We keep getting asked by rural clinics and mountain rescue teams for a quadcopter with a closed supply box under it. They drive a van to where the road ends, and two people set the thing up and send medicine, fluids or batteries across the valley. It has to carry 8 kg in the box and hover for 12 minutes with that on board. Their usual carton is 350 x 160 x 140 mm and must go in whole. Take-off mass has to stay under 25 kg, because that's where their permit stops.

In the air it can be up to 1.6 m square over the spinning rotors. In the van it gets a shelf space 1 m square and 700 mm high, with nothing loose to lose. It lands on rough grass, so I want 90 mm of free height under the box. Packing up, changing the battery and opening the box all have to work by hand, without tools. Expect showers and dust. Losing one satellite receiver mustn't lose the position. The hand controller should ride on the aircraft in transport; it's the one we already buy, about 160 mm square and 46 mm thick, 0.9 kg with its phone, with two M4 threads 44 mm apart in its back.

We'd build about 60 a year, to order. I'd like to make one for around €9,000 including one battery and the controller, and there's €30,000 for all the tooling. Remember we're a small metalworking shop: no composites room, and two people on assembly.

**Design reasoning**

**What 22 kg in the air asks for**

I start with the mass, since it sets the rotors. My budget is 7.3 kg of bare aircraft, 4.2 kg of battery, 1.4 kg of box and 0.9 kg of controller: 13.8 kg. We have no composites room, and bought carbon tube would eat into the €9,000, so the frame is aluminium. A rough sum over those parts puts the bare aircraft nearer 8.5 kg and the whole nearer 15.0 kg. I size for the heavier figure: 15.0 - 0.9 + 8 = 22.1 kg with the controller off.

Hover power falls as the discs grow. Four 710 mm discs have 1.58 m² of area, so the ideal power at 216 N is 216^1.5 / √(2 × 1.225 × 1.58) = 1.6 kW. With blade, motor and drive losses I count on 2,750 W. A 44.4 V, 14 Ah pack holds 622 Wh, and 12 minutes takes 550 Wh. With 600 mm discs the power rises by 710/600: even a fully drained pack lasts only 11.5 minutes, and one grown to match would weigh 4.2 × 110/600 = 0.8 kg more. With 800 mm discs and the same gap between them, the aircraft is 1.63 m wide. So 710 mm it is, on a 1,050 mm diagonal: the rotors stand 742 mm apart and the discs clear each other by 32 mm.

Each rotor is driven directly by a bought 100 x 10 mm motor set, rated at 2.4 N m and 4.5 N m peak. Hovering at 22 kg needs about 1.8 N m. The peak gives about 13.6 kg of thrust a rotor, 2.5 times the weight in all; I load the structure with 137 N. Two 6901 bearings carry a 12 mm shaft in a turned base, which also closes the pod with the drive board in it. The board sits on a gap pad, so its heat goes into the milled pod.

The blades are the one hard shape worth a mould. We need 480 a year in two hands, with twisted sections and 1 mm edges that must match in pairs. They are 30% glass-filled nylon round a bronze bush. I estimate 2.2 kN of pull at top speed and 96 MPa in the root, against about 110 MPa for moist nylon. That is thin, and needs a spin test. Propeller roots are proved at twice their pull, so this one must be thickened until it sees at most 110 / 2 = 55 MPa.

**Getting 1.45 m onto a 1 m shelf**

Arms that fold down are the obvious choice, but the motors would land at box height and run into its sides. Arms that unplug are loose parts. So the arms swing sideways through 90° on upright pins, all the same way round, with the blades laid back along them. The motors then reach 439 mm from the middle, which makes 877 mm square.

The fold must carry 137 N × 322 mm = 44 N m. A 20 mm high side latch would see 44 / 0.02 = 2.2 kN. I use a union sleeve instead, on an M32 x 1.5 thread, which pulls two round faces together by hand. Five turns free it, and it slides back 15 mm in all. A 5 N m twist gives about 1 kN, and that keeps the faces from tipping open only to about 15 N m (1 kN × 15 mm), while a loaded hover already gives 54 N × 322 mm = 17 N m. Above 15 N m the sleeve's own stretch counts, so stiffness in hover and at full thrust has to be tested. Full thrust asks for 44 / 0.015 = 2.9 kN. The friction in these sums is a guess, so the sleeve needs a folding grip for a 20 N m twist, or about 4 kN, and a catch against unscrewing. Root, knuckle and sleeve are turned from 7075, and the first two are then milled.

The arm tube is 28 x 1.2 mm in 6061. Where the knuckle ends inside it the moment is 137 × 228 mm = 31 N m, or 48 MPa. The root is held by two clamps 40 mm apart, between two laser-cut 2 mm plates. Each arm carries a 12 AWG pair and a signal lead inside, with a loose coil for the 15 mm that folding draws.

**Where the cargo and the battery go**

The pack is 68 mm high and the frame plates are 34 mm apart, so it can't go in the body. In the box it would take 240 mm of the 390 mm clear length and the carton would be out. It gets its own case between body and box, and slides out to the rear once its two plugs are pulled, two thumb screws are undone and the gate is hung aside. Loose, the gate and its screws would be three parts to lose in the grass at every change. So each screw has a 10 mm neck behind its thread and stays in the gate, which is tapped to hold it, and the gate hangs on 100 mm of cord from the left side of the case. That stack puts the antennas, the highest point, at 622 mm.

The case sits on two milled beams. Short stays tie the beams to the legs, and two 12 mm rails through them carry the box on four clamped hangers. I load the rear hangers with 95 N each and the front ones with 75 N; at 1 g the rear ones see about 29 N. The rail is worst ahead of the front beam: 75 N × 131 mm = 9.8 N m, or 112 MPa in 12 x 1 tube.

The box is a frame of aluminium angle with an aluminium floor and 1.5 mm phenolic panels, which are light and need no tooling. The rear panel and a strip of the side swing open together, held by a sprung hook and a magnet. The hook's tooth is an arc about its pivot, so pushing on the door can't lift it.

The legs lean 17° to put the skids 490 mm apart. For a 3 g landing at 22 kg, each leg takes 324 N. At the stay that acts 101 mm off line and is shared by two 18 x 1 struts: 16 N m each, 76 MPa. The lower struts are separate and clamped, so a bent skid comes off without opening the body. At 60 a year the tees, mast feet and body shells are sintered nylon, with no moulds; paint seals the shells. The feet and arm collars are simple rubber mouldings.

Two satellite receivers stand on masts, away from the pack leads. Two plug pairs share the 216 A peak, 108 A each against a peak rating of 120 A if they share evenly. The split has to be measured, and the drives' current limit set so that neither plug sees more than its rating. The controller hangs on a bracket on the right leg and lifts off.

**Building it and getting back in**

The body goes together first: lower plate, power board, flight controller, belly, arm roots, upper plate and upper shell. Box, case, beams, rails and stays are joined on the bench and offered up as one cradle, and the upper struts pass through its tees into their sockets. The braces and skids follow, then door, masts and the finished outer arms. Each arm's leads plug in under the hatch, so an arm can be changed by opening the hatch, releasing the contacts from their plugs, unscrewing the sleeve, driving out the fold pin and drawing the leads through the root.

**Against the brief**

The model that follows doesn't have the sleeve's grip and catch, the thicker blade roots, the larger pack or the parachute; all of them must be in it before release.

- 8 kg payload: met for rails, legs and arm tubes by the sums above, as 6061-T6 yields at about 240 MPa and they see 112, 76 and 48 MPa, with 2 × 76 = 152 MPa in the legs if one skid takes the whole landing; missed by the fold's clamping, 1 kN against 2.9 kN, and by the blade roots, 96 MPa against 55 MPa, until both are changed. Fold stiffness, blade roots and the nylon tees between stays and legs are to be tested.
- 12 minutes: missed with the usual fifth of the pack held back, as 0.8 × 622 = 498 Wh lasts 10.9 minutes. Flown flat, 12 minutes leaves only 72 Wh, with little for wind or an old pack, and the power in hover is still to be tested. The pack must grow until the usual fifth is left with the other changes on board; by how much has to be worked out.
- Under 25 kg: to be worked out with the changes. Without them it is 22.1 kg on the heavier estimate, or 23.0 kg with the controller left on, which leaves them 2.0 kg to share. The first one gets weighed.
- Flying size: met, 1.45 m square.
- Shelf: met, 877 mm square and 622 mm high, with nothing taken off. The parachute has to stay under the 700 mm.
- Carton: met. The clear way in is 183 mm wide and 159 mm high under the magnet, with 390 mm of length.
- Free height: met, 107 mm under the tab at the foot of the door, the lowest point of the box.
- No tools: met for pack and door, and the gate and its two thumb screws stay on the aircraft during a battery change. The arms need none either, but 5 N m is a hard twist for a bare hand on a 34.5 mm sleeve, so the grip's 20 N m, and the clamping it gives, are to be tested.
- Showers and dust: to be tested. The gaps in the belly face down and drain; it won't stand a jet wash.
- Loss of one receiver: to be tested. Both report to one flight controller, which has no spare.
- Controller stowed: met for its place and fit; how well the rubber click holds on a rough track is to be tested.
- €9,000 and €30,000: not costed. Parts, tooling and the hours that 60 a year ask of two people on assembly have to be worked out before release. Stock tube and angle, printed nylon and few moulds serve both; the parachute and the larger pack add to the first.

With four rotors, losing one loses the aircraft. That stays open: I still have to ask you whether it will do at this size and price, or whether the aircraft must fly on with one rotor dead, which takes more rotors. Either way, operators must route flights to suit. To protect people below, it needs a parachute that fires by itself and stops the rotors; its weight and price have to be worked out, and so has a place where it shoots clear of the link antenna, which overhangs the hatch. It can't open in time near the ground, so nobody may stand under a take-off or landing.

design.py (build123d, millimetres) builds the pieces and their assembly, and ends with product, the parts list, where each made piece names the folder of its shop programs. Its other words: bodies: what moves as one, the first standing still; joins: how the copies of a body hold; joints: a tree, each at 0 in the pose drawn; stops: copies that meet at the end of a range; couples: gears, screws, belts and cables; springs: their two ends; cables: drawn only; order: each copy with the way it comes from, and how far; show: about six seconds of the product at work; carries: the load of its use; yearly: how many are made in a year; spec: the ratings, loads, sizes and flows of such a product; drives: what moves each axis; tools: tool points with their payload; balances: it walks, flies, swims or balances. Part 1 of 3:

FILE: design.py
"""Folding heavy-lift quadcopter with a supply box. +x is the nose, z is up, the floor is z = 0."""
import functools
from math import asin, atan, atan2, cos, degrees, hypot, radians, sin, sqrt, tan

from build123d import *


UP, DOWN, FORE, AFT, LEFT, RIGHT = (0, 0, 1), (0, 0, -1), (1, 0, 0), (-1, 0, 0), (0, 1, 0), (0, -1, 0)
BOTH = (-1, 1)
CUT = Mode.SUBTRACT
ON_BASE = (Align.CENTER, Align.CENTER, Align.MIN)
POINT = tan(radians(20))  # slope of a 140 degree drill point
M3_CLEAR, M4_CLEAR, RIVET_HOLE, PILOT = 3.4, 4.5, 3.2, 2.3
CLINCH_HOLE = {3: 4.2, 4: 5.4}
WIRE_HOLE = {8: 4.4, 10: 3.4, 12: 2.8}  # by AWG
LEAD_IN, SLIP, CLOSE_SLIP = 0.5, 0.05, 0.02  # chamfer of a bore's mouth; play of a tube in a clamp that is still slack
CROSS_PIN, PIN_SPRING = 3, 0.04  # ISO 8752 spring pins lie flush in drilled holes, and are drawn so much into them


def four(x, y):
    return [(a * x, b * y) for a in BOTH for b in BOTH]


def polar(r, count, start=0):
    return [(r * cos(radians(start + 360 * k / count)), r * sin(radians(start + 360 * k / count))) for k in range(count)]


# ---- Arms. Turned outlines are (place along the axis, diameter); along an arm, 0 is the split of the fold.
REACH, ARM_Z, SPLIT = 525, 490, 203
ARM_ANGLES = (-45, 45, 135, 225)  # front right, front left, rear left, rear right
ARM_D, ARM_WALL, ARM_START, ARM_LENGTH = 28, 1.2, 49, 207
CLOCK_PIN, CLOCK_FROM_END = 6, 12  # pins at root, knuckle and pod set the fold and the rotor upright
LOOM = [(2.5, -1.4, 4), (-2.5, -1.4, 4), (0, 3, 2)]  # plus, minus and signal in the bushes: y, z, diameter
LOOM_GRIP = 0.2
LOOM_COIL = (322, 7, 70)  # slack in the leads: start from the centre, radius, lead
# The sleeve is a union nut: five turns on the root's M32 x 1.5 draw the knuckle's collar against the root's face, with 1 kN at 5 N m
FOLD_THREAD, FOLD_PITCH, ROOT_THREAD_END, LOCK_TRAVEL, FOLD_BORE = 32, 1.5, -10, 15, 10.5
PIN_X, PIN_Y, PIN_D, PIN_LENGTH, PIN_SPOT = -20, 9.5, 5, 20, 7  # ISO 8748 coiled pin: its drag of about 1.5 N m keeps a folded arm folded
TONGUE_R, TONGUE_T, SLOT_W, SLOT_END, SWING_STEP = 4.5, 10, 10.1, -24.6, -2
ROOT_END, ROOT_BORE, ROOT_BORE_END = -133, 25, -33
ROOT_OUT = [(ROOT_END, 27), (ROOT_END + 0.5, ARM_D), (-27.5, ARM_D), (-27.5, 31), (-27, FOLD_THREAD), (-1, FOLD_THREAD), (0, 30)]
KNUCKLE_END, KNUCKLE_BORE, KNUCKLE_BORE_END, RING_GROOVE = 94, 20, 6, (30.5, 33, 24)
KNUCKLE_OUT = [(PIN_X - TONGUE_R, 30), (12, 30), (13.9, 26.2), (ARM_START, 26.2), (ARM_START, 25.3), (93.5, 25.3), (KNUCKLE_END, 24.3)]
SPIGOT_BORE, SPIGOT_BORE_END = 22.5, 37
SLEEVE_OUT = [(-14.4, 34), (-14.1, 34.5), (51.4, 34.5), (52, 33.3)]
SLEEVE_THREAD, SLEEVE_RELIEF = (-8.3, 0), (0, 6, 32.1)
SLEEVE_KNURL = (8, 36)  # knurled on the lathe and drawn smooth
SLEEVE_IN = [(-14.4, 32.7), (-14.1, 32.1), (SLEEVE_THREAD[0], 32.1), (-7.5, 30.4), (11.8, 30.4), (13.5, 27), (34, 27), (34, 28.4), (51.6, 28.4), (52, 29.2)]
COLLAR_OUT = [(-4, 38), (-2, 38), (-2, 34.8), (0, 34.8), (0, 41), (4, 41), (6, 37)]
COLLAR_BORE, COLLAR_SEAT = 27.6, 34  # squeezed 17% between root and shells

# ---- Motor pods and motors; z = 0 is the arm's axis.
POD_D, POD_H, POD_BORE, POD_FLOOR, POD_SEAT = 102, 20, 98, -8.5, 7.9
NECK_D, NECK_END, NECK_BLEND, TUBE_STOP, POD_WAY = 31.5, -105, 60, -66, 13
NECK_OUT = [(NECK_END, NECK_D), (-65, NECK_D), (-54.5, 19.6)]
EAR_XS, EAR_Z, EAR_R, EAR_W = (-99, -83), -21, 5, 12
SLIT_W, SLIT_SAW, SLIT_END = 1.5, 40, (-84, -32)
MOTOR_SCREWS, MOTOR_BOSS_D = polar(45, 4, 45), 14
DRIVE_D, DRIVE_Z, BOARD_T, DRIVE_BOSS_D = 80, -6.5, 1.6, 7
DRIVE_SCREWS = [(0, 35), (0, -35), (-35, 0)]
DRIVE_INLETS, DRIVE_SIGNAL, PHASES, PHASE_HOLE = [(-21, 5), (-21, -5)], (-33, -10), [(30, -16), (30, 0), (30, 16)], 8
GAP_FILLER, GAP_FILLER_X = (14, 46), 9  # under the bridge's via fields: 0.6 K/W to the pod
WEEP, WEEP_D = (-42, 12), 2
PHASE_PIN = [(-1, 3), (0, 4), (18, 4)]  # brazed to the winding's link ring by the winder
# A bush covers each pin from the winding down; its funnel finds the socket before the pin does
PHASE_BUSH_OUT = [(-3.5, 10), (8, 10), (8, PHASE_HOLE - 0.1), (17.5, PHASE_HOLE - 0.1), (18, 6.9)]
PHASE_BUSH_IN = [(-3.5, 8.7), (-1.5, 5.7), (5.5, 5.7), (5.5, 4.1), (18, 4.1)]
LENS_Z, LENS_HOLE = -3.5, 9
LENS_OUT = [(0, 8.9), (3.2, 8.9), (4, 7), (4.5, 3.5)]
BASE_OUT = [(8, 97), (8.4, 97.9), (10, 97.9), (10, 106), (11, 108), (17, 108), (17, 34), (23, 34), (23, 29.94), (38.5, 29.94), (39, 29)]
BASE_IN = [(8, 26), (14, 26), (15, 24.02), (21, 24.02), (21, 21), (32.2, 21), (32.2, 24.02), (38.6, 24.02), (39, 24.8)]  # seats for two 6901
PRELOAD_Z = BASE_IN[6][0]  # a wave spring preloads the outer rings while their retaining compound cures
BASE_WELL, BASE_FLOOR, BASE_BOSS_D = (17, 47), 11, 12
VENTS, VENT_W, VENT_Z, VENT_START = 20, 6.5, 13.5, 37
DRAINS = 4  # so many of the vents go down to the well's floor
BEARING_ZS, BEARING_W = (15, 33), 6
SPACER_OUT, SPACER_IN = [(0, 15), (12, 15)], [(0, 12.2), (12, 12.2)]
BELL_OUT = [(35, 102.8), (35.4, 103.5), (38, 103.5), (38, 108), (42.5, 108), (43, 107), (43, 100), (47, 40)]
BELL_IN = [(35, 11.97), (46.6, 11.97), (47, 12.8)]
BELL_HOLLOW = [(0, 7.7, 39), (7.7, 16, 40), (16, 50.2, 41.5)]  # from radius, to radius, ceiling
BELL_WINDOWS, BELL_SPOKE, BELL_WINDOW_R = 6, 8, (21, 45)
RIM_NOTCHES, RIM_NOTCH_D, RIM_NOTCH_Z = polar(55.5, 12, 15), 7, 40
SHAFT_OUT = [(15.8, 11.2), (16.2, 12), (47, 12), (47, 15.95), (52, 15.95), (52.5, 15), (52.5, 5), (65.5, 5), (65.5, 3), (67.2, 3), (67.5, 2.4)]
SHAFT_TAP, SHAFT_DRILL, SHAFT_WASHER_T = 11, 14, 2  # the shaft ends 0.8 short, so its screw, at 2.5 N m, clamps the inner rings
SLOTS, POLES, STATOR_D, STATOR_Z, STATOR_H = 36, 42, 100, 22.5, 10
RING_D, RING_BORE, RING_Z = 106, 103.6, (17.5, 38)

# ---- Propellers
PROP_ANGLES = (60, 115, 48, 131)
PIVOT, ROOT_R, ROOT_T, WASHER_T, BLADE_BUSH_D = 40, 11, 7, 0.5, 10  # each root is moulded round a bronze bush
BUSH_COLLAR = (15.5, 1.5)  # keys the bush in the root and evens its wall
SPRING_GAP = 0.6  # a wave washer under the bush keeps the blade where it is put, with 120 N mm against its weight's 70
HUB_Z, HUB_WEB, HUB_TOP, HUB_D, HUB_BORE, HUB_LUG = 47, 51.5, 63, 32, 16, (24, 28)
HUB_SCREWS, STRAP_Z, STRAP_T, PIVOT_HOLE = polar(12, 2, 60) + polar(12, 2, 120), 65.5, 2, 6.1
HUB_SEAT, BLADE_Z = STRAP_Z - WASHER_T - ROOT_T - SPRING_GAP, STRAP_Z - WASHER_T - ROOT_T / 2
PIVOT_D, PIVOT_SHOULDER = 6, 12  # each shoulder fits hub and strap, which share the blade's pull of 2.2 kN
PIVOT_SUNK = HUB_SEAT + PIVOT_SHOULDER - STRAP_Z - STRAP_T
BLADE_SWING = 2 * degrees(atan((PIVOT - HUB_LUG[1]) / ROOT_R))
# At 24.5 kg the rotors hover at 3050 rpm and 2 N m; 4.5 N m gives 13.6 kg of thrust each.
BLADE = [  # from the pivot; leading and trailing edge y; their z; land at the edges; rise of the back; of the face
    (12, ROOT_R, -ROOT_R, 0, 0, ROOT_T, 0, 0),
    (24, 12, -16, 1.3, -1.9, 5.4, 0.9, 0.7),
    (38, 14, -25, 2.9, -6.2, 3, 2.2, 1.2),
    (55, 17, -36, 3.5, -12, 1.5, 3.1, 0.8),
    (75, 19, -43, 3.5, -15.5, 1, 3.3, 0.3),
    (105, 19, -41, 3.3, -13.5, 1, 3.2, -0.1),
    (150, 17, -35, 2.8, -10, 1, 3, -0.3),
    (205, 14, -28.5, 2.2, -7.1, 1, 2.3, -0.3),
    (255, 11, -23.5, 1.7, -5, 1, 1.7, -0.2),
    (288, 8.5, -20, 1.3, -3.7, 1, 1.3, -0.1),
    (306, 5, -17.5, 0.9, -2.9, 1, 0.9, -0.1),
    (315, -1, -14, 0.1, -2.1, 1, 0.5, 0),
]
# A fan of grooves cores out the shank from below: where each starts and ends
BLADE_CORES = [((5, 6.3), (62, 8.4)), ((14, 3.1), (78, 2.5)), ((6.5, 0), (78, -3.6)), ((14, -3.9), (74, -10.2)), ((5, -6), (54, -14.5))]
CORE_RUN_OUT = 30  # each groove runs out on a ramp toward the root, clear of the bush's collar and the trailing edge
CORE_W, CORE_WALL, CORE_FROM, CORE_DRAFT = 1.7, 2.6, -8, 1

# ---- Body
BODY_HALF, BODY_CORNER, BODY_ROUND, WALL = 120, 135, 25, 2
BELLY_Z, CHINE_Z, DECK_Z, PLINTH_Z, BELLY_HALF = 440, 468, 519, 521, 74
BELLY_SLOPE = atan2(CHINE_Z - BELLY_Z, BODY_HALF - BELLY_HALF)
FLUTE_R, FLUTE_DEPTH = 60, 4
FLUTE_Y = BODY_HALF + FLUTE_R - FLUTE_DEPTH
HATCH, HATCH_OPENING, HATCH_T, HATCH_SCREWS, GASKET_T = (156, 126), (128, 98), 2.5, four(46, 56) + [(71, 0), (-71, 0)], 3
HATCH_Z, HATCH_LIP = PLINTH_Z + GASKET_T - 1, 6  # the foam is squeezed by a third
SEAM_GAP, SEAM_FOAM, SEAM_W = 2, 3, 5
GRILLE, GRILLE_Z, GRILLE_WINDOW = (84, 38), 466, (72, 26)
GROMMET_XS, GROMMET_Y, GROMMET_HOLE = (-8, 8, 26), 86, 10
PLATE_T, LOWER_Z, UPPER_Z = 2, 471, 507  # frame plates
CLAMP_RS, CLAMP_W, CLAMP_T, CLAMP_SLIT, CLAMP_SCREW = (78, 118), 47, 10, 2.8, 18.5
CLAMP_H = UPPER_Z - ARM_Z
CLAMP_SCREWS = [tuple(Vector(r, s * CLAMP_SCREW).rotate(Axis.Z, a))[:2] for a in ARM_ANGLES for r in CLAMP_RS for s in BOTH]
BELLY_SCREWS, DECK_SCREWS, RADIO_SCREWS = four(102, 40), four(32, 92), [(84, -26), (84, 26)]
UPPER_HALF, RADIO_XS, RADIO_HALF, RADIO_H = 106, (62, 106), 32, 16  # with the upper shell off, the radio slides out forward
POWER_HALF, POWER_CORNER, POWER_Z, POWER_POSTS, SPACER_H = 57, 64, 477, four(48, 14), 18
CONTROL_PLUG, RADIO_PLUG = (-36, 0), (33, 0)
PACK_PADS = [[(0, s * 5.5), (0, s * 18)] for s in BOTH]  # plus, minus
ARM_PLUGS = [(11, -36), (11, 36), (-11, 36), (-11, -36)]  # under the hatch, beside the flight controller
ARM_PLUG, ARM_SOCKET_H, ARM_PLUG_H, ARM_POLE = (8.5, 17), 14, 24, 4.2  # EC3
ARM_PADS = [[(x, y + s * ARM_POLE * x / abs(x)) for s in (1, -1)] for x, y in ARM_PLUGS]
CONTROL_Z, CONTROL_TRAY_T, DAMPER_T = POWER_Z + BOARD_T + SPACER_H, 1.5, 3

# ---- Legs; s runs up the leg from the skid's axis.
LEG_LEAN, SKID_Y, SKID_Z, SKID_D, SKID_LENGTH, LEG_WALL = 17, 245, 13, 16, 456, 1
UPPER_X, UPPER_D, UPPER_S, UPPER_LENGTH = 54, 18, 135, 290
LOWER_X, LOWER_D, LOWER_S, LOWER_LENGTH = 30, 16, 11, 210
BRACE_SS, BRACE_HALF, BRACE_W, BRACE_T, BRACE_SLIT, BRACE_SCREW = (141, 216), 74, 12, 10, 2.8, 68
BRACE_SLITS = [(-BRACE_HALF - 2, -UPPER_X), (-43, 43), (UPPER_X, BRACE_HALF + 2)]  # the middle one runs past both lower bores
BRACE_WINDOW, BRACE_WINDOW_X = (15, 12, 3.5), 12.5  # thin the middle jaws, which close 0.09 at 500 N
BRACE_BORES = [(UPPER_X, UPPER_D + SLIP), (LOWER_X, LOWER_D + CLOSE_SLIP)]
BRACE_HOLES = [(-BRACE_SCREW, 3, M3_CLEAR), (0, 4, M4_CLEAR), (BRACE_SCREW, 3, M3_CLEAR)]  # place, thread, clearance
SOCKET_S, SOCKET_D, SOCKET_BORE, SOCKET_HOLLOW = 370, 21.6, 18.1, (16.5, 90)
SOCKET_TOP = (LOWER_Z - SKID_Z) / cos(radians(LEG_LEAN)) - SOCKET_S
SOCKET_DEPTH = UPPER_S + UPPER_LENGTH - SOCKET_S
SOCKET_OUT = [(0, SOCKET_D - 0.6), (0.3, SOCKET_D), (113, SOCKET_D)]
SOCKET_IN = [(0, SOCKET_BORE + 0.8), (0.4, SOCKET_BORE), (SOCKET_DEPTH, SOCKET_BORE)]
SOCKET_SCREWS, SOCKET_TAP, SOCKET_DRILL = (-6, 3), 9.5, 12
HIP_Y = SKID_Y - (LOWER_Z - SKID_Z) * tan(radians(LEG_LEAN))
LEG_SCREWS = [at for y in SOCKET_SCREWS for at in four(UPPER_X, HIP_Y - y)]
TEE_D, TEE_TOP, TEE_SCREW, TEE_EAR, TEE_NUT_SEAT = 21.5, 40, (-13, 33), 10, 3
TEE_BOLT_S, TEE_BOLT_SEAT, SOCKET_PIN_S = 18, 10, 410
FOOT_DEPTH = 28
FOOT_OUT = [(0, 20), (3, 24.5), (8, 26), (9, 24.5), (10, 26), (20, 26), (21, 24.5), (22, 26), (29, 24.5), (33, 18)]

# ---- Masts
MAST_Y, MAST_X, MAST_D, MAST_WALL, MAST_Z, MAST_TOP, MAST_LEVER_Z, MAST_HEAD_H = 127, 8, 6, 1, 443, 603, 449, 8
MAST_PAD, MAST_BLOCK, MAST_HALF, MAST_SCREW, MAST_FOOT_TOP = (98, 111), (117, 137), 15, (9, 104.5), 464
PUCK_OUT, PUCK_D, PUCK_H, PUCK_SCREW, MAST_PLATE_D, LINK_IN, LINK_D, LINK_SCREW, LINK_LEAD = 21, 58, 17, 34, 68, 57, 88, 12, (0, 22)

# ---- Rails and battery case
RAIL_Y, RAIL_Z, RAIL_D, RAIL_WALL, RAIL_X, RAIL_LENGTH = 77.5, 342.5, 12, 1, -122, 320
STAY_D, STAY_WALL, STAY_Y, STAY_LENGTH = 10, 1.5, 88.5, 42
STAY_S = (RAIL_Z - SKID_Z) / cos(radians(LEG_LEAN))
STAY_PIN, STAY_TEE_PIN = 7, 13  # from each end of a stay; up the strut from the stay
STAY_PINS, UPPER_PINS = (STAY_PIN, STAY_LENGTH - STAY_PIN), (STAY_S + STAY_TEE_PIN - UPPER_S, SOCKET_PIN_S - UPPER_S)
BEAM_T, BEAM_OUT, BEAM_WEB, BEAM_UNDER, BEAM_SCREWS, GLUE = 14, 26, 9, 8.5, (20, 44), 0.1  # a beam joins each pair of stays
HANGER_XS, HANGER_T, HANGER_TOP, HANGER_FOOT, HANGER_PINCH, HANGER_SLIT = (-112, 185), 8, 8.5, 3, -11.5, 1.8
CASE_Z, ROOF_Z, CASE_HALF, CASE_REAR, TRAY_FRONT, ROOF_FRONT = 352, 427, 83, -97, 150, 100
CASE_T, CASE_BEND, CASE_FLANGE, CASE_RIVET, SIDE_T = 1.5, 1.5, 14, 8, 2
TRAY_RIVETS, ROOF_RIVETS = (-75, 25, 125), (-60, 15, 88)
SIDE_OUTLINE = [(CASE_REAR, CASE_Z), (247, CASE_Z), (247, 361), (200, 417), (200, 428), (-66, 428), (-66, 440), (-88, 440), (-88, 428), (CASE_REAR, 428)]
SIDE_WINDOW = [(106, 423), (166, 363), (228, 363), (185, 415), (185, 423)]
TIES, TIE_D, TIE_TAP, TIE_DRILL = [(115, 400), (146.5, 372), (236, 358)], 6, 8, 10
GATE_T, GATE_ZS, GATE_POST, GATE_POST_Z, GATE_SCREW = 3, (354, 386), (24, 12, 20), CASE_Z + CASE_FLANGE, (76, 371)
GATE_PEG, PEG_HOLE, PEG_DEPTH = (76, 381), 2.97, 6  # the gate hangs on two pegs while its screws are started
POST_SCREWS = [(CASE_REAR + 19, GATE_POST_Z + z) for z in (5, 15)]
GATE_TAP, GATE_RELIEF = (13.5, 16), 6.5  # a screw's 6 mm of thread leaves the post's before it meets the gate's, which keeps it
TETHER_D, TETHER_GATE, TETHER_SIDE = 2, (76, 359), (-62, 380)  # a cord from the gate to the case's left side
PACK, PACK_NOSE, PACK_PAD_T = (207, 140, 68), (33, 120, 34), 3  # 2.1 litres hold 620 Wh and weigh 4.2 kg
PACK_X, PACK_PAD_Y, PACK_PAD_W = CASE_REAR + 2, 60, 16  # foam on the gate presses the pack against the upper tie
GUIDE_X, GUIDE_Z, GUIDE = 10, 372, (90, 60, 8)  # rubber wedges centre its front: length, ramp, height
PACK_Z = CASE_Z + CASE_T + PACK_PAD_T
PLUG_X, PLUG_Y, PLUG_Z, PLUG_LENGTH, PLUG_POLE = -86, 90, 435, 15, 5.5  # XT120

# ---- Supply box
BOX_X, BOX_Y, BOX_Z, BOX_H, PANEL_T = 207, 103.5, 228, 198, 1.5  # half length and half width of the frame, middle height
RIM = 6  # the walls stand so far above the lid
FRAME_H = BOX_H / 2 - PANEL_T
ANGLE, ANGLE_T, ANGLE_HOLE = 12, 1.5, 7
LONG_ANGLE, CROSS_ANGLE, POST_ANGLE = (2 * BOX_X, (-185, -112, 112, 185)), (182, (-60, 60)), (170, (-65, 65))
DOOR_X, DOOR_GASKET_T, DOOR_SWING = -209, 3, 150
HINGE_X, HINGE_Y, HINGE_LENGTH, HINGE_LEAF, HINGE_KNUCKLES, HINGE_RIVET, HINGE_RIVET_ZS = -133, -108, 196, 16, 23, 10, (-70, 0, 70)
SILL_TOP, SILL_RIVETS, STRIKE_RIVETS = -94.5, [(y, -81) for y in (-84, 0, 84)], [(-9, 79), (9, 79)]
EAR_H, EAR_END = 5, 113.5  # the sill's left end
HOOK_X, HOOK_Z, HOOK_W, HOOK_T = LONG_ANGLE[1][0], BOX_Z - FRAME_H + ANGLE_HOLE, 8, 1.5  # on the left side
HOOK_HOLE, HOOK_STOP = 4.2, (ANGLE_HOLE - BOX_X, BOX_Z + POST_ANGLE[1][0])
HOOK_LEVER = 36  # the stop screw stands between the hook's bar and its thumb lever
HOOK_STOP_AT = (HOOK_X - HOOK_STOP[0], HOOK_STOP[1] - HOOK_Z)
HOOK_SWING, LEVER_ANGLE = (degrees(atan2(*HOOK_STOP_AT[::-1]) + s * asin((HOOK_W + 5.5) / 2 / hypot(*HOOK_STOP_AT))) for s in BOTH)
HOOK_THROAT, HOOK_RAMP = 28.8, [(28, -11.5), (34, -8.2), (39.5, -3)]  # the tooth's face is an arc about the pivot, so no load lifts it
COIL_R, COIL_WIRE, COIL_ZS, COIL_ENDS = 3.3, 1, (2.4, 7.6), [(14, 0), (-14, 12)]  # torsion spring, hooked in the hook and in the panel
COIL_TIPS = (0.6, -3)

# ---- Stowed hand controller
BRACKET_T, BRACKET_BEND, BRACKET_ANGLE, BRACKET_TAB, BRACKET_H, BRACKET_CATCH = 2, 2, 12, (-5, 10), 100, 86
STUD_X, STUD_SEAT, STUD_NECK, STAND_OFF, BUMPER_Z = 22, 8, 7.2, 1.5, 14  # two grommets on the controller click down into two slots
HANDSET, STICK, STICK_WELL, HOLDER_STUD = (160, 46, 160), (39, 104), 52, 132.5
AERIALS = [((-40, -29, 174), 5.5), ((42, -14, 171), 188)]  # pivot, and angle as folded


# ================================================================ features that many pieces use
def aim(at, way):
    return Location(Plane(origin=at, z_dir=way))


def block(xs, ys, zs, mode=Mode.ADD):
    with Locations([(sum(xs) / 2, sum(ys) / 2, sum(zs) / 2)]):
        Box(*(abs(b - a) for a, b in (xs, ys, zs)), mode=mode)


def boss(at, way, d, length, mode=Mode.ADD):
    with Locations(aim(at, way)):
        Cylinder(d / 2, length, align=ON_BASE, mode=mode)


def hole(at, way, d, depth, point=False):
    boss(at, way, d, depth, CUT)
    if point:
        with Locations(aim(at, way) * Pos(0, 0, depth)):
            Cone(d / 2, 0, d / 2 * POINT, align=ON_BASE, mode=CUT)


def mouth(at, way, d):
    """The lead-in of a bore."""
    with Locations(aim(at, way)):
        Cone(d / 2 + LEAD_IN, d / 2 - LEAD_IN, 2 * LEAD_IN, align=ON_BASE, mode=CUT)


def tapped(at, way, d, thread, drilled):
    hole(at, way, d, thread)
    hole(at, way, {3: 2.5, 4: 3.3, 5: 4.2}[d], drilled, point=True)


def turned(outside, inside=None, axis=Axis.Z, mode=Mode.ADD):
    inside = inside or [(outside[0][0], 0), (outside[-1][0], 0)]
    with BuildSketch(Plane.XZ if axis == Axis.Z else Plane.YX) as half:
        Polygon(*[(d / 2, s) for s, d in outside + inside[::-1]], align=None)
    revolve(half.sketch, axis, mode=mode)


def groove(start, end, inner, outer, axis=Axis.Z):
    turned([(start, outer), (end, outer)], [(start, inner), (end, inner)], axis, CUT)


def holes(places, d):
    with Locations(places):
        Circle(d / 2, mode=CUT)


def windows(places, w, h, r):
    with Locations(places):
        RectangleRounded(w, h, r, mode=CUT)


def plate(outline, thickness):
    with BuildPart() as p:
        extrude(outline.sketch, thickness, dir=UP)
    return p.part


def pad(w, h, r, thickness):
    with BuildSketch() as s:
        RectangleRounded(w, h, r)
    return plate(s, thickness)


def tube(d, wall, length):
    with BuildSketch() as s:
        Circle(d / 2)
        Circle(d / 2 - wall, mode=CUT)
    return plate(s, length)


def pinned_tube(d, wall, length, places, hole_d=CROSS_PIN):
    with BuildPart() as p:
        add(tube(d, wall, length))
        for z in places:
            hole((-d, 0, z), FORE, hole_d, 2 * d)
    return p.part


def octagon(x, y, cut, r, z=0):
    with BuildSketch(Plane.XY.offset(z)) as s:
        Rectangle(2 * x, 2 * y)
        chamfer(s.vertices(), cut)
        fillet(s.vertices(), r)
    return s.sketch


def corner_cut(half, corner):
    return 2 * half - corner * sqrt(2)


# ================================================================ body
def plan(inset, z):
    half = BODY_HALF - inset
    return octagon(half, half, corner_cut(half, BODY_CORNER - inset), BODY_ROUND - inset, z)


@functools.cache
def hull(inset):
    """The body's skin, or the room inside it."""
    chine = CHINE_Z + inset * (1 - sin(BELLY_SLOPE)) / cos(BELLY_SLOPE)
    keel = octagon(BODY_HALF - inset, BELLY_HALF - inset * tan(BELLY_SLOPE / 2), 16, 18 - inset, BELLY_Z + inset)
    with BuildPart() as p:
        loft([keel, plan(inset, chine), plan(inset, DECK_Z - inset)], ruled=True)
        fillet(p.faces().sort_by(Axis.Z)[-1].edges(), 8 - inset)
        fillet(p.faces().sort_by(Axis.Z)[0].edges(), 5 - inset)
        for s in BOTH:  # a flute behind each mast
            hole((0, s * FLUTE_Y, BELLY_Z), UP, 2 * (FLUTE_R + inset), 100)
    return p.part


def shell_half(z0, z1):
    add(hull(0))
    add(hull(WALL), mode=CUT)
    block((-200, 200), (-200, 200), (z0, z1), Mode.INTERSECT)
    for x, y in polar(1, 4, 45):
        hole((125 * x, 125 * y, ARM_Z), (x, y, 0), COLLAR_SEAT, 20)


def seam_band(outer):
    """The wall's plan at the seam, from an inset inward, broken at the four collars."""
    def fluted(inset):
        with BuildSketch() as s:
            add(plan(inset, 0))
            holes([(0, side * FLUTE_Y) for side in BOTH], 2 * (FLUTE_R + inset))
        return s.sketch

    skin, room = fluted(outer), fluted(SEAM_W)
    with BuildSketch() as band:
        add(skin)
        add(room, mode=CUT)
        with PolarLocations(BODY_CORNER - WALL, 4, 45):
            Rectangle(20, COLLAR_SEAT, mode=CUT)
            Rectangle(10, COLLAR_OUT[0][1] + 0.6, align=(Align.MAX, Align.CENTER), mode=CUT)
    return band.sketch


def seam_strip(axis):
    strip = seam_band(0).faces().sort_by(axis)[0]
    with BuildPart() as p:
        extrude(strip, SEAM_FOAM, dir=UP)
    return p.part


def make_side_seal():
    return seam_strip(Axis.Y)


def make_end_seal():
    return seam_strip(Axis.X)


def make_upper_shell():
    with BuildPart() as p:
        shell_half(ARM_Z + SEAM_GAP / 2, DECK_Z + 10)
        extrude(Pos(0, 0, ARM_Z + SEAM_GAP / 2) * seam_band(WALL / 2), WALL, dir=UP)
        with BuildSketch(Plane.XY.offset(DECK_Z)):
            RectangleRounded(HATCH[0] + 20, HATCH[1] + 20, 34)
        with BuildSketch(Plane.XY.offset(PLINTH_Z)):
            RectangleRounded(*HATCH, 24)
        loft()
        with BuildSketch(Plane.XY.offset(PLINTH_Z)):
            RectangleRounded(*HATCH_OPENING, 12)
        extrude(amount=-10, mode=CUT)
        for x, y in HATCH_SCREWS:
            boss((x, y, PLINTH_Z), DOWN, 9, 7)
            hole((x, y, PLINTH_Z), DOWN, 4, 5.6)
        for x, y in DECK_SCREWS:
            boss((x, y, DECK_Z), DOWN, 12, DECK_Z - UPPER_Z - PLATE_T)
            hole((x, y, UPPER_Z + PLATE_T + WALL), UP, 7.6, 10)
            hole((x, y, UPPER_Z), UP, M3_CLEAR, 10)
    return p.part


def make_lower_shell():
    with BuildPart() as p:
        shell_half(BELLY_Z - 10, ARM_Z - SEAM_GAP / 2)
        for x, y in BELLY_SCREWS:
            boss((x, y, LOWER_Z), DOWN, 8, LOWER_Z - BELLY_Z - 1)
            block((x, x * 1.15), (y - 1, y + 1), (BELLY_Z + 1.5, CHINE_Z - 6))
            hole((x, y, LOWER_Z), DOWN, PILOT, 10)
        # the gaps round legs and mast feet face down and drain the belly: proof against rain, not against jets
        with Locations([leg * Pos(s * UPPER_X, 0, SOCKET_S) for leg in LEGS for s in BOTH]):
            Cylinder(SOCKET_D / 2 + 0.4, SOCKET_TOP + 4, align=ON_BASE, mode=CUT)
        for s in BOTH:
            block((-MAST_HALF - 0.4, MAST_HALF + 0.4), (s * (MAST_PAD[0] - 0.4), s * (MAST_PAD[1] + 0.4)), (BELLY_Z, LOWER_Z), CUT)
        with Locations(GROMMETS):
            Cylinder(GROMMET_HOLE / 2, 3 * WALL, mode=CUT)
        with BuildSketch(Plane.YZ.offset(BODY_HALF)):
            with Locations((0, GRILLE_Z)):
                RectangleRounded(*GRILLE_WINDOW, 3)
        extrude(amount=WALL + 0.2, both=True, mode=CUT)
    return p.part


def make_hatch():
    with BuildPart() as p:
        with BuildSketch():
            RectangleRounded(*HATCH, 24)
        extrude(amount=HATCH_T)
        chamfer(p.faces().sort_by(Axis.Z)[-1].edges(), 1)
        for x, y in HATCH_SCREWS:
            boss((x, y, 0), DOWN, 6.4, HATCH_Z - PLINTH_Z)  # stops that set the gasket's squeeze
            hole((x, y, HATCH_T), DOWN, M3_CLEAR, 10)
        with BuildSketch():  # a lip stiffens it and locates it in the opening
            RectangleRounded(HATCH_OPENING[0] - 1, HATCH_OPENING[1] - 1, 11.5)
            RectangleRounded(HATCH_OPENING[0] - 5, HATCH_OPENING[1] - 5, 9.5, mode=CUT)
        extrude(amount=-HATCH_LIP)
    return p.part


def make_hatch_gasket():
    with BuildSketch() as s:
        RectangleRounded(HATCH[0] - 2, HATCH[1] - 2, 23)
        RectangleRounded(*HATCH_OPENING, 12, mode=CUT)
        holes(HATCH_SCREWS, 7)
    return plate(s, GASKET_T)


def make_grille():
    with BuildPart() as p:  # on the nose
        with BuildSketch():
            RectangleRounded(*GRILLE, 4)
        extrude(amount=3)
        chamfer(p.faces().sort_by(Axis.Z)[-1].edges(), 1.2)
        with BuildSketch():
            RectangleRounded(GRILLE_WINDOW[0] - 0.6, GRILLE_WINDOW[1] - 0.6, 3)
        extrude(amount=-1)
        with BuildSketch():
            with GridLocations(11.5, 0, 6, 1):
                RectangleRounded(7, 21, 2)
        extrude(amount=3, both=True, mode=CUT)
    return p.part


def make_vent_filter():
    return pad(GRILLE_WINDOW[0] - 1, GRILLE_WINDOW[1] - 1, 3, 1)


def make_lower_plate():
    with BuildSketch() as s:
        add(octagon(112, 116, 48, 12))
        windows([(0, 120), (0, -120)], 56, 16, 7)
        windows([(0, 66), (0, -66)], 64, 48, 8)
        windows([(-80, 0), (80, 0)], 40, 44, 8)
        Circle(27, mode=CUT)
        holes(CLAMP_SCREWS, CLINCH_HOLE[4])
        holes(POWER_POSTS, CLINCH_HOLE[3])
        holes(LEG_SCREWS, M4_CLEAR)
        holes(BELLY_SCREWS + four(*MAST_SCREW), M3_CLEAR)
    return plate(s, PLATE_T)


def make_upper_plate():
    with BuildSketch() as s:
        add(octagon(UPPER_HALF, UPPER_HALF, corner_cut(UPPER_HALF, 126), 10))
        RectangleRounded(116, 96, 24, mode=CUT)
        windows([(-82, 0)], 26, 64, 8)
        windows([(82, 0)], 26, 36, 8)
        windows(four(UPPER_X, UPPER_HALF), 6, 14, 2.5)  # notches let a driver reach the screws of legs, masts and belly
        windows(four(MAST_SCREW[0], UPPER_HALF), 6, 9, 2.5)
        windows(four(UPPER_HALF, BELLY_SCREWS[0][1]), 14, 6, 2.5)
        holes(RADIO_SCREWS + polar(CLAMP_RS[0], 4, 45), M3_CLEAR)
        windows([(0, 77), (0, -77)], 46, 34, 8)
        holes(CLAMP_SCREWS, M4_CLEAR)
        holes(DECK_SCREWS, CLINCH_HOLE[3])
    return plate(s, PLATE_T)


def make_root_clamp():
    with BuildPart() as p:
        block((-CLAMP_W / 2, CLAMP_W / 2), (-CLAMP_H, CLAMP_H), (-CLAMP_T / 2, CLAMP_T / 2))
        fillet(p.edges().filter_by(Axis.Z), 1)
        Cylinder((ARM_D + SLIP) / 2, CLAMP_T, mode=CUT)
        mouth((0, 0, CLAMP_T / 2), DOWN, ARM_D + SLIP)
        hole((0, 0, 0), LEFT, CROSS_PIN, CLAMP_H)
        block((-CLAMP_W, 0), (-CLAMP_SLIT / 2, CLAMP_SLIT / 2), (-CLAMP_T, CLAMP_T), CUT)
        for s in BOTH:
            hole((s * CLAMP_SCREW, -CLAMP_H, 0), LEFT, M4_CLEAR, 2 * CLAMP_H)
    return p.part


def make_power_board():
    with BuildSketch() as s:
        Rectangle(2 * POWER_HALF, 2 * POWER_HALF)
        chamfer(s.vertices(), corner_cut(POWER_HALF, POWER_CORNER))
        holes(POWER_POSTS, 3.2)
        holes(sum(PACK_PADS, []), WIRE_HOLE[8])
        holes(sum(ARM_PADS, []), WIRE_HOLE[12])
    return plate(s, BOARD_T)


def make_control_tray():
    with BuildSketch() as s:
        RectangleRounded(106, 40, 5)
        holes(POWER_POSTS, M3_CLEAR)
    return plate(s, CONTROL_TRAY_T)


def make_damper():
    return pad(58, 36, 3, DAMPER_T)


# ================================================================ arms
def make_arm_root():
    with BuildPart() as p:
        turned(ROOT_OUT, axis=Axis.X)
        hole((ROOT_END, 0, 0), FORE, ROOT_BORE, ROOT_BORE_END - ROOT_END, point=True)
        hole((0, 0, 0), AFT, FOLD_BORE, -ROOT_END)
        block((SLOT_END, 0), (0, 20), (-SLOT_W / 2, SLOT_W / 2), CUT)  # its floor stops the folded arm
        block((SWING_STEP, 0), (PIN_Y, 20), (-20, 20), CUT)
        hole((PIN_X, PIN_Y, PIN_LENGTH / 2), UP, PIN_SPOT, 10)
        hole((PIN_X, PIN_Y, -20), UP, PIN_D, 40)
        hole((CLAMP_RS[0] - SPLIT, 0, 0), UP, CROSS_PIN, ARM_D)
    return p.part


def make_knuckle():
    with BuildPart() as p:
        turned(KNUCKLE_OUT, axis=Axis.X)
        groove(*RING_GROOVE, 40, Axis.X)
        block((-30, 0), (-20, 20), (-20, 20), CUT)
        hole((KNUCKLE_END, 0, 0), AFT, KNUCKLE_BORE, KNUCKLE_END - KNUCKLE_BORE_END, point=True)
        hole((KNUCKLE_END, 0, 0), AFT, SPIGOT_BORE, KNUCKLE_END - SPIGOT_BORE_END, point=True)
        hole((0, 0, 0), FORE, FOLD_BORE - 1, KNUCKLE_END)
        with BuildSketch():
            with Locations((PIN_X, PIN_Y)):
                Circle(TONGUE_R)
                Rectangle(-PIN_X, 2 * TONGUE_R, align=(Align.MIN, Align.CENTER))
                Circle(PIN_D / 2, mode=CUT)
        extrude(amount=TONGUE_T / 2, both=True)
        with Locations([Pos(PIN_X - TONGUE_R, PIN_Y, s * TONGUE_T / 2) * Rot(0, 45, 0) for s in BOTH]):  # lead-in
            Box(2 * sqrt(2) * LEAD_IN, 2 * TONGUE_R, 2 * sqrt(2) * LEAD_IN, mode=CUT)
        hole((ARM_START + CLOCK_FROM_END, 0, 0), LEFT, CROSS_PIN, ARM_D)
    return p.part


def make_lock_sleeve():
    with BuildPart() as p:
        turned(SLEEVE_OUT, SLEEVE_IN, Axis.X)
        groove(*SLEEVE_THREAD, 20, FOLD_THREAD, Axis.X)
        groove(*SLEEVE_RELIEF[:2], 20, SLEEVE_RELIEF[2], Axis.X)
    return p.part


def make_arm_tube():
    with BuildPart() as p:
        add(tube(ARM_D, ARM_WALL, ARM_LENGTH))
        for z in (CLOCK_FROM_END, ARM_LENGTH - CLOCK_FROM_END):
            hole((0, 0, z), LEFT, CROSS_PIN, ARM_D)
    return p.part


def make_arm_collar():
    with BuildPart() as p:
        turned(COLLAR_OUT)
        Cylinder(COLLAR_BORE / 2, 20, mode=CUT)
    return p.part


def pod_outline():
    """The pod from above: its round case runs into the neck on two blends."""
    half = sqrt(NECK_D**2 - POD_H**2) / 2 - 0.2
    x = -sqrt((POD_D / 2 + NECK_BLEND) ** 2 - (half + NECK_BLEND) ** 2)
    with BuildSketch() as s:
        Polygon((0, 0), (x, half + NECK_BLEND), (x, -half - NECK_BLEND), align=None)
        holes([(x, half + NECK_BLEND), (x, -half - NECK_BLEND)], 2 * NECK_BLEND)
        Circle(POD_D / 2)
    return s.sketch


def pod_room():
    with BuildSketch(Plane.XY.offset(POD_FLOOR)) as s:
        Circle(POD_BORE / 2)
        holes(polar(POD_BORE / 2 - 1.2, 4, 45), MOTOR_BOSS_D)
        fillet([v for v in s.vertices() if hypot(v.X, v.Y) > POD_BORE / 2 - 0.1 and abs(v.Y) > 1], 3.5)
    return s.sketch


def make_motor_pod():
    with BuildPart() as p:
        extrude(pod_outline(), POD_H / 2, both=True)
        turned(NECK_OUT, axis=Axis.X)
        with BuildSketch(Plane.XZ):  # two pinch ears
            with Locations((sum(EAR_XS) / 2, EAR_Z)):
                Rectangle(EAR_XS[1] - EAR_XS[0] + 2 * EAR_R, 10, align=(Align.CENTER, Align.MIN))
                Circle((EAR_XS[1] - EAR_XS[0]) / 2 - EAR_R, mode=CUT)
            with Locations([(x, EAR_Z) for x in EAR_XS]):
                Circle(EAR_R)
        extrude(amount=EAR_W / 2, both=True)
        extrude(pod_room(), POD_H, mode=CUT)
        hole((0, 0, POD_SEAT), UP, POD_BORE, 5)
        for x, y in MOTOR_SCREWS:
            hole((x, y, POD_H / 2), DOWN, M4_CLEAR, POD_H)
        for x, y in DRIVE_SCREWS:
            boss((x, y, DRIVE_Z), DOWN, DRIVE_BOSS_D, DRIVE_Z - POD_FLOOR)
            hole((x, y, DRIVE_Z), DOWN, 3, 5)
        hole((NECK_END, 0, 0), FORE, ARM_D + SLIP, TUBE_STOP - NECK_END)
        mouth((NECK_END, 0, 0), FORE, ARM_D + SLIP)
        hole((TUBE_STOP - CLOCK_FROM_END, 0, 0), LEFT, CROSS_PIN, NECK_D)
        hole((*WEEP, POD_FLOOR), DOWN, WEEP_D, POD_H)
        hole((TUBE_STOP, 0, 0), FORE, POD_WAY, 20)
        hole((POD_D / 2, 0, LENS_Z), AFT, LENS_HOLE, 4)
        with BuildSketch(Plane.XZ):
            with Locations((SLIT_END[0] - 20, SLIT_END[1])):
                SlotCenterToCenter(40, SLIT_SAW)
        extrude(amount=SLIT_W / 2, both=True, mode=CUT)
        for x in EAR_XS:
            hole((x, 0, EAR_Z), LEFT, M4_CLEAR, EAR_W)
            hole((x, 0, EAR_Z), RIGHT, 4, EAR_W)
    return p.part


def make_lamp_lens():
    with BuildPart() as p:
        turned(LENS_OUT)
    return p.part


def make_drive_board():
    with BuildSketch() as s:
        Circle(DRIVE_D / 2)
        holes(DRIVE_SCREWS, 3.2)
        holes(DRIVE_INLETS, WIRE_HOLE[12])
        holes(PHASES, WIRE_HOLE[10])
    return plate(s, BOARD_T)


# ================================================================ motors and propellers
def base_well():
    with BuildSketch(Plane.XY.offset(BASE_FLOOR)) as s:
        Circle(BASE_WELL[1])
        holes(polar(BASE_WELL[1] - 0.5, 4, 45), BASE_BOSS_D)
        fillet([v for v in s.vertices() if hypot(v.X, v.Y) > BASE_WELL[1] - 0.1 and abs(v.Y) > 1], 4.2)
        Circle(BASE_WELL[0], mode=CUT)
    return s.sketch


def make_motor_base():
    with BuildPart() as p:
        turned(BASE_OUT, BASE_IN)
        extrude(base_well(), 10, dir=UP, mode=CUT)
        for z, count in ((VENT_Z, VENTS), (BASE_FLOOR, DRAINS)):
            with BuildSketch(Plane.XY.offset(z)):
                with PolarLocations(VENT_START, count):
                    Rectangle(20, VENT_W, align=(Align.MIN, Align.CENTER))
            extrude(amount=5, mode=CUT)
        for x, y in MOTOR_SCREWS:
            hole((x, y, 0), UP, 4, 20)
        for x, y in PHASES:
            hole((x, y, 0), UP, PHASE_HOLE, 20)
    return p.part


def bell_window():
    half = radians(180 / BELL_WINDOWS)
    apex = BELL_SPOKE / 2 / sin(half)
    with BuildSketch() as s:
        Polygon((apex, 0), (apex + 60, -60 * tan(half)), (apex + 60, 60 * tan(half)), align=None)
        Circle(BELL_WINDOW_R[1], mode=Mode.INTERSECT)
        Circle(BELL_WINDOW_R[0], mode=CUT)
        fillet([v for v in s.vertices() if abs(v.Y) > 1], 4)
    return s.sketch


def make_motor_bell():
    with BuildPart() as p:
        turned(BELL_OUT, BELL_IN)
        for inner, outer, ceiling in BELL_HOLLOW:
            groove(30, ceiling, 2 * inner, 2 * outer)
        for k in range(BELL_WINDOWS):
            extrude(Rot(0, 0, 360 * k / BELL_WINDOWS) * bell_window(), 50, dir=UP, mode=CUT)
        with Locations(RIM_NOTCHES):
            hole((0, 0, RIM_NOTCH_Z), UP, RIM_NOTCH_D, 5)
        with Locations(HUB_SCREWS):
            hole((0, 0, HUB_Z), DOWN, 3, 10)
    return p.part


def make_motor_shaft():
    with BuildPart() as p:
        turned(SHAFT_OUT)
        tapped((0, 0, SHAFT_OUT[0][0]), UP, 5, SHAFT_TAP, SHAFT_DRILL)
    return p.part


def make_bearing_spacer():
    with BuildPart() as p:
        turned(SPACER_OUT, SPACER_IN)
    return p.part


def make_phase_bush():
    with BuildPart() as p:
        turned(PHASE_BUSH_OUT, PHASE_BUSH_IN)
    return p.part


def make_blade_bush():
    with BuildPart() as p:
        Cylinder(BLADE_BUSH_D / 2, ROOT_T)
        Cylinder(BUSH_COLLAR[0] / 2, BUSH_COLLAR[1])
        Cylinder(PIVOT_HOLE / 2, ROOT_T, mode=CUT)
    return p.part


def make_hub():
    with BuildPart() as p:
        with BuildSketch(Plane.XY.offset(HUB_Z)) as s:
            SlotCenterToCenter(2 * PIVOT, 2 * ROOT_R)
            Circle(HUB_D / 2)
            fillet([v for v in s.vertices() if abs(v.X) < HUB_D / 2], 6)
        extrude(amount=HUB_TOP - HUB_Z)
        block((-HUB_LUG[0], HUB_LUG[0]), (-20, 20), (HUB_WEB, HUB_TOP), CUT)
        for side in BOTH:
            block((side * HUB_LUG[1], side * 60), (-20, 20), (HUB_SEAT, HUB_TOP), CUT)
            hole((side * PIVOT, 0, HUB_Z), UP, 5, 20)
            hole((side * PIVOT, 0, HUB_SEAT), DOWN, PIVOT_D, PIVOT_SUNK)
        hole((0, 0, HUB_Z), UP, HUB_BORE, 10)
        for x, y in HUB_SCREWS:
            hole((x, y, HUB_Z), UP, M3_CLEAR, 10)
    return p.part


def make_hub_strap():
    with BuildSketch() as s:
        SlotCenterToCenter(2 * PIVOT, 2 * ROOT_R - 2)
        holes([(PIVOT, 0), (-PIVOT, 0)], PIVOT_D)
        holes([(0, 0)], 3.2)
    return plate(s, STRAP_T)


def blade_section(x, y_lead, y_trail, z_lead, z_trail, land, back, face):
    lead, trail = Vector(x, y_lead, z_lead), Vector(x, y_trail, z_trail)
    camber = [(0, 0), (0.12, 0.68), (0.35, 1), (0.7, 0.62), (1, 0)]
    top, under = ([lead + (trail - lead) * t + Vector(0, 0, way * (land / 2 + rise * h)) for t, h in camber] for way, rise in ((1, back), (-1, face)))
    skins = [Edge.make_spline(points, parameters=[t for t, _ in camber]) for points in (top, under)]
    return Wire([skins[0], Edge.make_line(top[-1], under[-1]), skins[1], Edge.make_line(under[0], top[0])])


def blade_body():
    with BuildPart() as p:
        with BuildSketch():
            Circle(ROOT_R)
            Rectangle(BLADE[0][0], 2 * ROOT_R, align=(Align.MIN, Align.CENTER))
        extrude(amount=ROOT_T / 2, both=True)
        add(Solid.make_loft([blade_section(*row) for row in BLADE]))
    return p.part


def blade_core(start, end):
    with BuildPart() as p:
        with BuildSketch(Plane.XY.offset(CORE_FROM)):
            SlotCenterPoint((Vector(start) + Vector(end)) / 2, end, CORE_W)
        extrude(amount=ROOT_T - CORE_FROM, taper=CORE_DRAFT)
        split(bisect_by=Plane(Pos(*start, -ROOT_T / 2) * Rot(0, -CORE_RUN_OUT, 0)), keep=Keep.BOTTOM)
    return p.part


def make_blade_ccw():
    body, ribs = blade_body(), [blade_core(*ends) for ends in BLADE_CORES]
    with BuildPart() as cores:
        add(ribs)
        add(Pos(0, 0, -CORE_WALL) * body, mode=Mode.INTERSECT)
    with BuildPart() as p:
        add(body)
        add(cores.part, mode=CUT)
        Cylinder(BLADE_BUSH_D / 2, ROOT_T, mode=CUT)
        Cylinder(BUSH_COLLAR[0] / 2, BUSH_COLLAR[1], mode=CUT)
    return p.part


def make_blade_cw():
    blade = make_blade_ccw()
    with BuildPart() as p:
        mirror(blade, Plane.XZ)
    return p.part


# ================================================================ legs
def make_leg_socket():
    top = Plane(Pos(0, 0, SOCKET_TOP) * Rot(LEG_LEAN, 0, 0))
    with BuildPart() as p:
        turned(SOCKET_OUT)
        split(bisect_by=top, keep=Keep.BOTTOM)
        turned(SOCKET_IN, mode=CUT)
        hole((0, 0, 0), UP, *SOCKET_HOLLOW, point=True)
        hole((-SOCKET_D, 0, SOCKET_PIN_S - SOCKET_S), FORE, CROSS_PIN, 2 * SOCKET_D)
        for y in SOCKET_SCREWS:
            tapped(top.from_local_coords((0, y, 0)), -top.z_dir, 4, SOCKET_TAP, SOCKET_DRILL)
    return p.part


def make_upper_strut():
    return pinned_tube(UPPER_D, LEG_WALL, UPPER_LENGTH, UPPER_PINS)


def make_lower_strut():
    return pinned_tube(LOWER_D, LEG_WALL, LOWER_LENGTH, [TEE_BOLT_S - LOWER_S], RIVET_HOLE)


def make_skid():
    return tube(SKID_D, LEG_WALL, SKID_LENGTH)

def make_brace():
    """Ties a leg's four struts: each end pinches an upper strut, and the middle screw both lower ones."""
    with BuildPart() as p:
        Box(2 * BRACE_HALF, 2 * BRACE_W, BRACE_T)
        fillet(p.edges().filter_by(Axis.Z), 2.5)
        for x, d in BRACE_BORES:
            with Locations((x, 0), (-x, 0)):
                hole((0, 0, -BRACE_T), UP, d, 2 * BRACE_T)
                for s in BOTH:
                    mouth((0, 0, s * BRACE_T / 2), (0, 0, -s), d)
        with BuildSketch():
            with GridLocations(2 * BRACE_WINDOW_X, 0, 2, 1):
                RectangleRounded(*BRACE_WINDOW)
        extrude(amount=BRACE_T, both=True, mode=CUT)
        for xs in BRACE_SLITS:
            block(xs, (-BRACE_SLIT / 2, BRACE_SLIT / 2), (-BRACE_T, BRACE_T), CUT)
        for x, d, clear in BRACE_HOLES:
            hole((x, 0, 0), LEFT, d, BRACE_W)
            hole((x, 0, 0), RIGHT, clear, BRACE_W)
    return p.part


def make_skid_tee():
    y, z = TEE_SCREW
    with BuildPart() as p:
        boss((-8, 0, 0), FORE, TEE_D, 16)
        turned([(0, 14), (LOWER_S, TEE_D - 0.5), (TEE_TOP - 1, TEE_D - 0.5), (TEE_TOP, TEE_D - 2)])
        with BuildSketch(Plane.YZ):
            with Locations((y + 3, z)):
                SlotCenterToCenter(6, 9)
        extrude(amount=TEE_EAR / 2, both=True)
        boss((-TEE_BOLT_SEAT, 0, TEE_BOLT_S), FORE, 8, 2 * TEE_BOLT_SEAT)  # a bolt goes through the strut
        for s in BOTH:
            hole((s * TEE_BOLT_SEAT, 0, TEE_BOLT_S), (s, 0, 0), 9, 2)
        hole((-20, 0, TEE_BOLT_S), FORE, RIVET_HOLE, 40)
        hole((-20, 0, 0), FORE, SKID_D + 2 * GLUE, 40)
        turned([(LOWER_S, LOWER_D), (TEE_TOP - 0.5, LOWER_D), (TEE_TOP, LOWER_D + 1)], mode=CUT)
        block((-0.6, 0.6), (-20, 0), (LOWER_S + 5, TEE_TOP), CUT)
        hole((-10, y, z), FORE, M3_CLEAR, 20)
        with BuildSketch(Plane.YZ.offset(TEE_NUT_SEAT)):  # a pocket holds the nut
            with Locations((y, z)):
                RegularPolygon(2.85, 6, major_radius=False, rotation=30)
        extrude(amount=TEE_EAR, mode=CUT)
    return p.part


def make_foot():
    with BuildPart() as p:
        turned(FOOT_OUT)
        hole((0, 0, 0), UP, SKID_D, FOOT_DEPTH)
    return p.part


def make_stay_tee():
    way = Vector(0, cos(radians(LEG_LEAN)), sin(radians(LEG_LEAN)))
    stay_end = SKID_Y - STAY_S * sin(radians(LEG_LEAN)) - STAY_Y - STAY_LENGTH
    with BuildPart() as p:
        turned([(-12, 22), (-11, 24), (SOCKET_S - STAY_S - 1, 24), (SOCKET_S - STAY_S, 22)])
        boss((0, 0, 0), way, 16, 28)
        Cylinder(UPPER_D / 2 + GLUE, 60, mode=CUT)
        mouth((0, 0, -12), UP, UPPER_D + 2 * GLUE)
        hole(way * stay_end, way, STAY_D + 2 * GLUE, 20)
        mouth(way * 28, -way, STAY_D + 2 * GLUE)
        for at in (Vector(0, 0, STAY_TEE_PIN), way * (stay_end + STAY_PIN)):
            hole(at - (20, 0, 0), FORE, CROSS_PIN, 40)
    return p.part


# ================================================================ masts; -y points away from the body
def make_mast_foot():
    xs = (-MAST_HALF, MAST_HALF)
    with BuildPart() as p:
        block(xs, (-MAST_BLOCK[1], -MAST_BLOCK[0]), (MAST_Z, MAST_FOOT_TOP))
        fillet(p.edges().filter_by(Axis.Z).group_by(Axis.Y)[0], 5)
        block(xs, (-MAST_BLOCK[0], -MAST_PAD[0]), (453, 461.5))
        block(xs, (-MAST_PAD[1], -MAST_PAD[0]), (453, LOWER_Z))
        block(xs, (-MAST_Y - 0.6, -MAST_Y + 0.6), (MAST_Z, 461), CUT)
        for s in BOTH:
            hole((s * MAST_X, -MAST_Y, MAST_Z), UP, MAST_D + 2 * SLIP, 30)
            mouth((s * MAST_X, -MAST_Y, MAST_FOOT_TOP), DOWN, MAST_D + 2 * SLIP)
            hole((s * MAST_SCREW[0], -MAST_SCREW[1], LOWER_Z), DOWN, PILOT, 10)
        hole((0, -MAST_BLOCK[1], MAST_LEVER_Z), LEFT, M4_CLEAR, 20)
        hole((0, -MAST_BLOCK[0], MAST_LEVER_Z), RIGHT, 5, 7)
    return p.part


def make_mast_rod():
    return tube(MAST_D, MAST_WALL, MAST_TOP - 2 - MAST_Z)


def make_mast_head():
    with BuildPart() as p:
        with BuildSketch(Plane.XY.offset(-MAST_HEAD_H)):
            SlotCenterToCenter(2 * MAST_X, 10)
        with BuildSketch():
            SlotCenterToCenter(2 * MAST_X, 14)
        loft()
        hole((0, 0, 0), DOWN, M3_CLEAR, MAST_HEAD_H)
        for s in BOTH:
            hole((s * MAST_X, 0, 0), DOWN, 4, 2)
            hole((s * MAST_X, 0, -2), DOWN, MAST_D + 2 * GLUE, MAST_HEAD_H)
    return p.part


def mast_plate(link):
    with BuildSketch() as s:
        with Locations((0, -PUCK_OUT)):
            Circle(MAST_PLATE_D / 2)
        if link:
            with Locations((0, (LINK_IN - PUCK_OUT) / 2)):
                SlotCenterToCenter(LINK_IN + PUCK_OUT, 44, rotation=90)
            holes([(0, LINK_IN + side * LINK_SCREW) for side in BOTH], M3_CLEAR)
            holes([LINK_LEAD], 6)
        holes([(0, 0), (0, -PUCK_SCREW)], M3_CLEAR)
        holes([(MAST_X, 0), (-MAST_X, 0)], 4)
    return plate(s, PLATE_T)


def make_right_mast_plate():
    return mast_plate(False)


def make_left_mast_plate():
    return mast_plate(True)


# ================================================================ rails and battery case
def make_stay():
    return pinned_tube(STAY_D, STAY_WALL, STAY_LENGTH, STAY_PINS)


def make_rail():
    return tube(RAIL_D, RAIL_WALL, RAIL_LENGTH)


def make_rail_beam():
    top, end, cheek = CASE_Z - RAIL_Z, RAIL_Y + BEAM_OUT, RAIL_Y - 9
    half = [(cheek, top - BEAM_WEB), (cheek, -BEAM_UNDER), (end, -BEAM_UNDER), (end, top)]
    with BuildPart() as p:
        with BuildSketch() as outline:
            Polygon(*half, *[(-x, y) for x, y in half[::-1]], align=None)
            fillet(outline.vertices().group_by(Axis.Y)[1], 5.5)
            fillet([v for v in outline.vertices() if abs(v.X) > RAIL_Y], 2)
        extrude(amount=BEAM_T / 2, both=True)
        for s in BOTH:
            hole((s * RAIL_Y, 0, -BEAM_T), UP, RAIL_D + GLUE, 2 * BEAM_T)
            hole((s * STAY_Y, 0, 0), (s, 0, 0), STAY_D + GLUE, BEAM_OUT)
            mouth((s * RAIL_Y, 0, BEAM_T / 2), DOWN, RAIL_D + GLUE)
            mouth((s * end, 0, 0), (-s, 0, 0), STAY_D + GLUE)
            hole((s * (STAY_Y + STAY_PIN), 0, -BEAM_T), UP, CROSS_PIN, 2 * BEAM_T)
            for x in BEAM_SCREWS:
                hole((s * x, top, 0), RIGHT, M3_CLEAR, BEAM_WEB)
    return p.part


def make_box_hanger():
    sole, screw = BOX_Z + BOX_H / 2 - RAIL_Z, BOX_Y - ANGLE_HOLE - RAIL_Y
    with BuildPart() as p:
        with BuildSketch() as s:
            Polygon((-16, sole), (24, sole), (24, sole + HANGER_FOOT), (10, sole + HANGER_FOOT), (10, HANGER_TOP), (-16, HANGER_TOP), align=None)
            fillet(s.vertices().group_by(Axis.X)[1], 5)
            Circle((RAIL_D + CLOSE_SLIP) / 2, mode=CUT)
            Rectangle(20, HANGER_SLIT, align=(Align.MAX, Align.CENTER), mode=CUT)
        extrude(amount=HANGER_T / 2, both=True)
        for side in BOTH:
            mouth((0, 0, side * HANGER_T / 2), (0, 0, -side), RAIL_D + CLOSE_SLIP)
        hole((HANGER_PINCH, 0, 0), LEFT, M3_CLEAR, 10)
        hole((HANGER_PINCH, 0, 0), RIGHT, 3, -sole)
        hole((screw, sole, 0), LEFT, M3_CLEAR, HANGER_FOOT)
    return p.part


def channel(front, rivets):
    """A bent channel with its flanges up, on z = 0."""
    for inset, mode in ((0, Mode.ADD), (CASE_T, CUT)):
        with BuildSketch(Plane.YZ.offset(CASE_REAR)) as s:
            with Locations((0, inset)):
                Rectangle(2 * (CASE_HALF - inset), CASE_FLANGE, align=(Align.CENTER, Align.MIN))
            fillet(s.vertices().group_by(Axis.Y)[0], CASE_BEND + CASE_T - inset)
        extrude(s.sketch, front - CASE_REAR, mode=mode)
    for x in rivets:
        hole((x, -CASE_HALF, CASE_RIVET), LEFT, RIVET_HOLE, 2 * CASE_HALF)


def make_case_tray():
    with BuildPart() as p:
        channel(TRAY_FRONT, TRAY_RIVETS)
        with BuildSketch():
            with Locations((0, 0), (104, 0)):
                RectangleRounded(68, 2 * PACK_PAD_Y - PACK_PAD_W - 4, 10)
            with Locations(TRAY_NUTS):
                Circle(CLINCH_HOLE[3] / 2)
        extrude(amount=CASE_T, mode=CUT)
    return p.part


def make_case_roof():
    with BuildPart() as p:
        channel(ROOF_FRONT, ROOF_RIVETS)
        with BuildSketch():
            with Locations((-44, 0), (46, 0)):
                RectangleRounded(80, 140, 10)
        extrude(amount=CASE_T, mode=CUT)
    return p.part


def make_case_side():
    with BuildSketch() as s:
        Polygon(*SIDE_OUTLINE, align=None)
        Polygon(*SIDE_WINDOW, align=None, mode=CUT)
        fillet(s.vertices(), 1.5)
        holes(CASE_RIVETS, RIVET_HOLE)
        holes(TIES + POST_SCREWS, M3_CLEAR)
        holes([TETHER_SIDE], TETHER_D)  # used on the left
    return plate(s, SIDE_T)


def make_case_tie():
    with BuildPart() as p:
        Cylinder(TIE_D / 2, 2 * CASE_HALF)
        for s in BOTH:
            tapped((0, 0, s * CASE_HALF), (0, 0, -s), 3, TIE_TAP, TIE_DRILL)
    return p.part
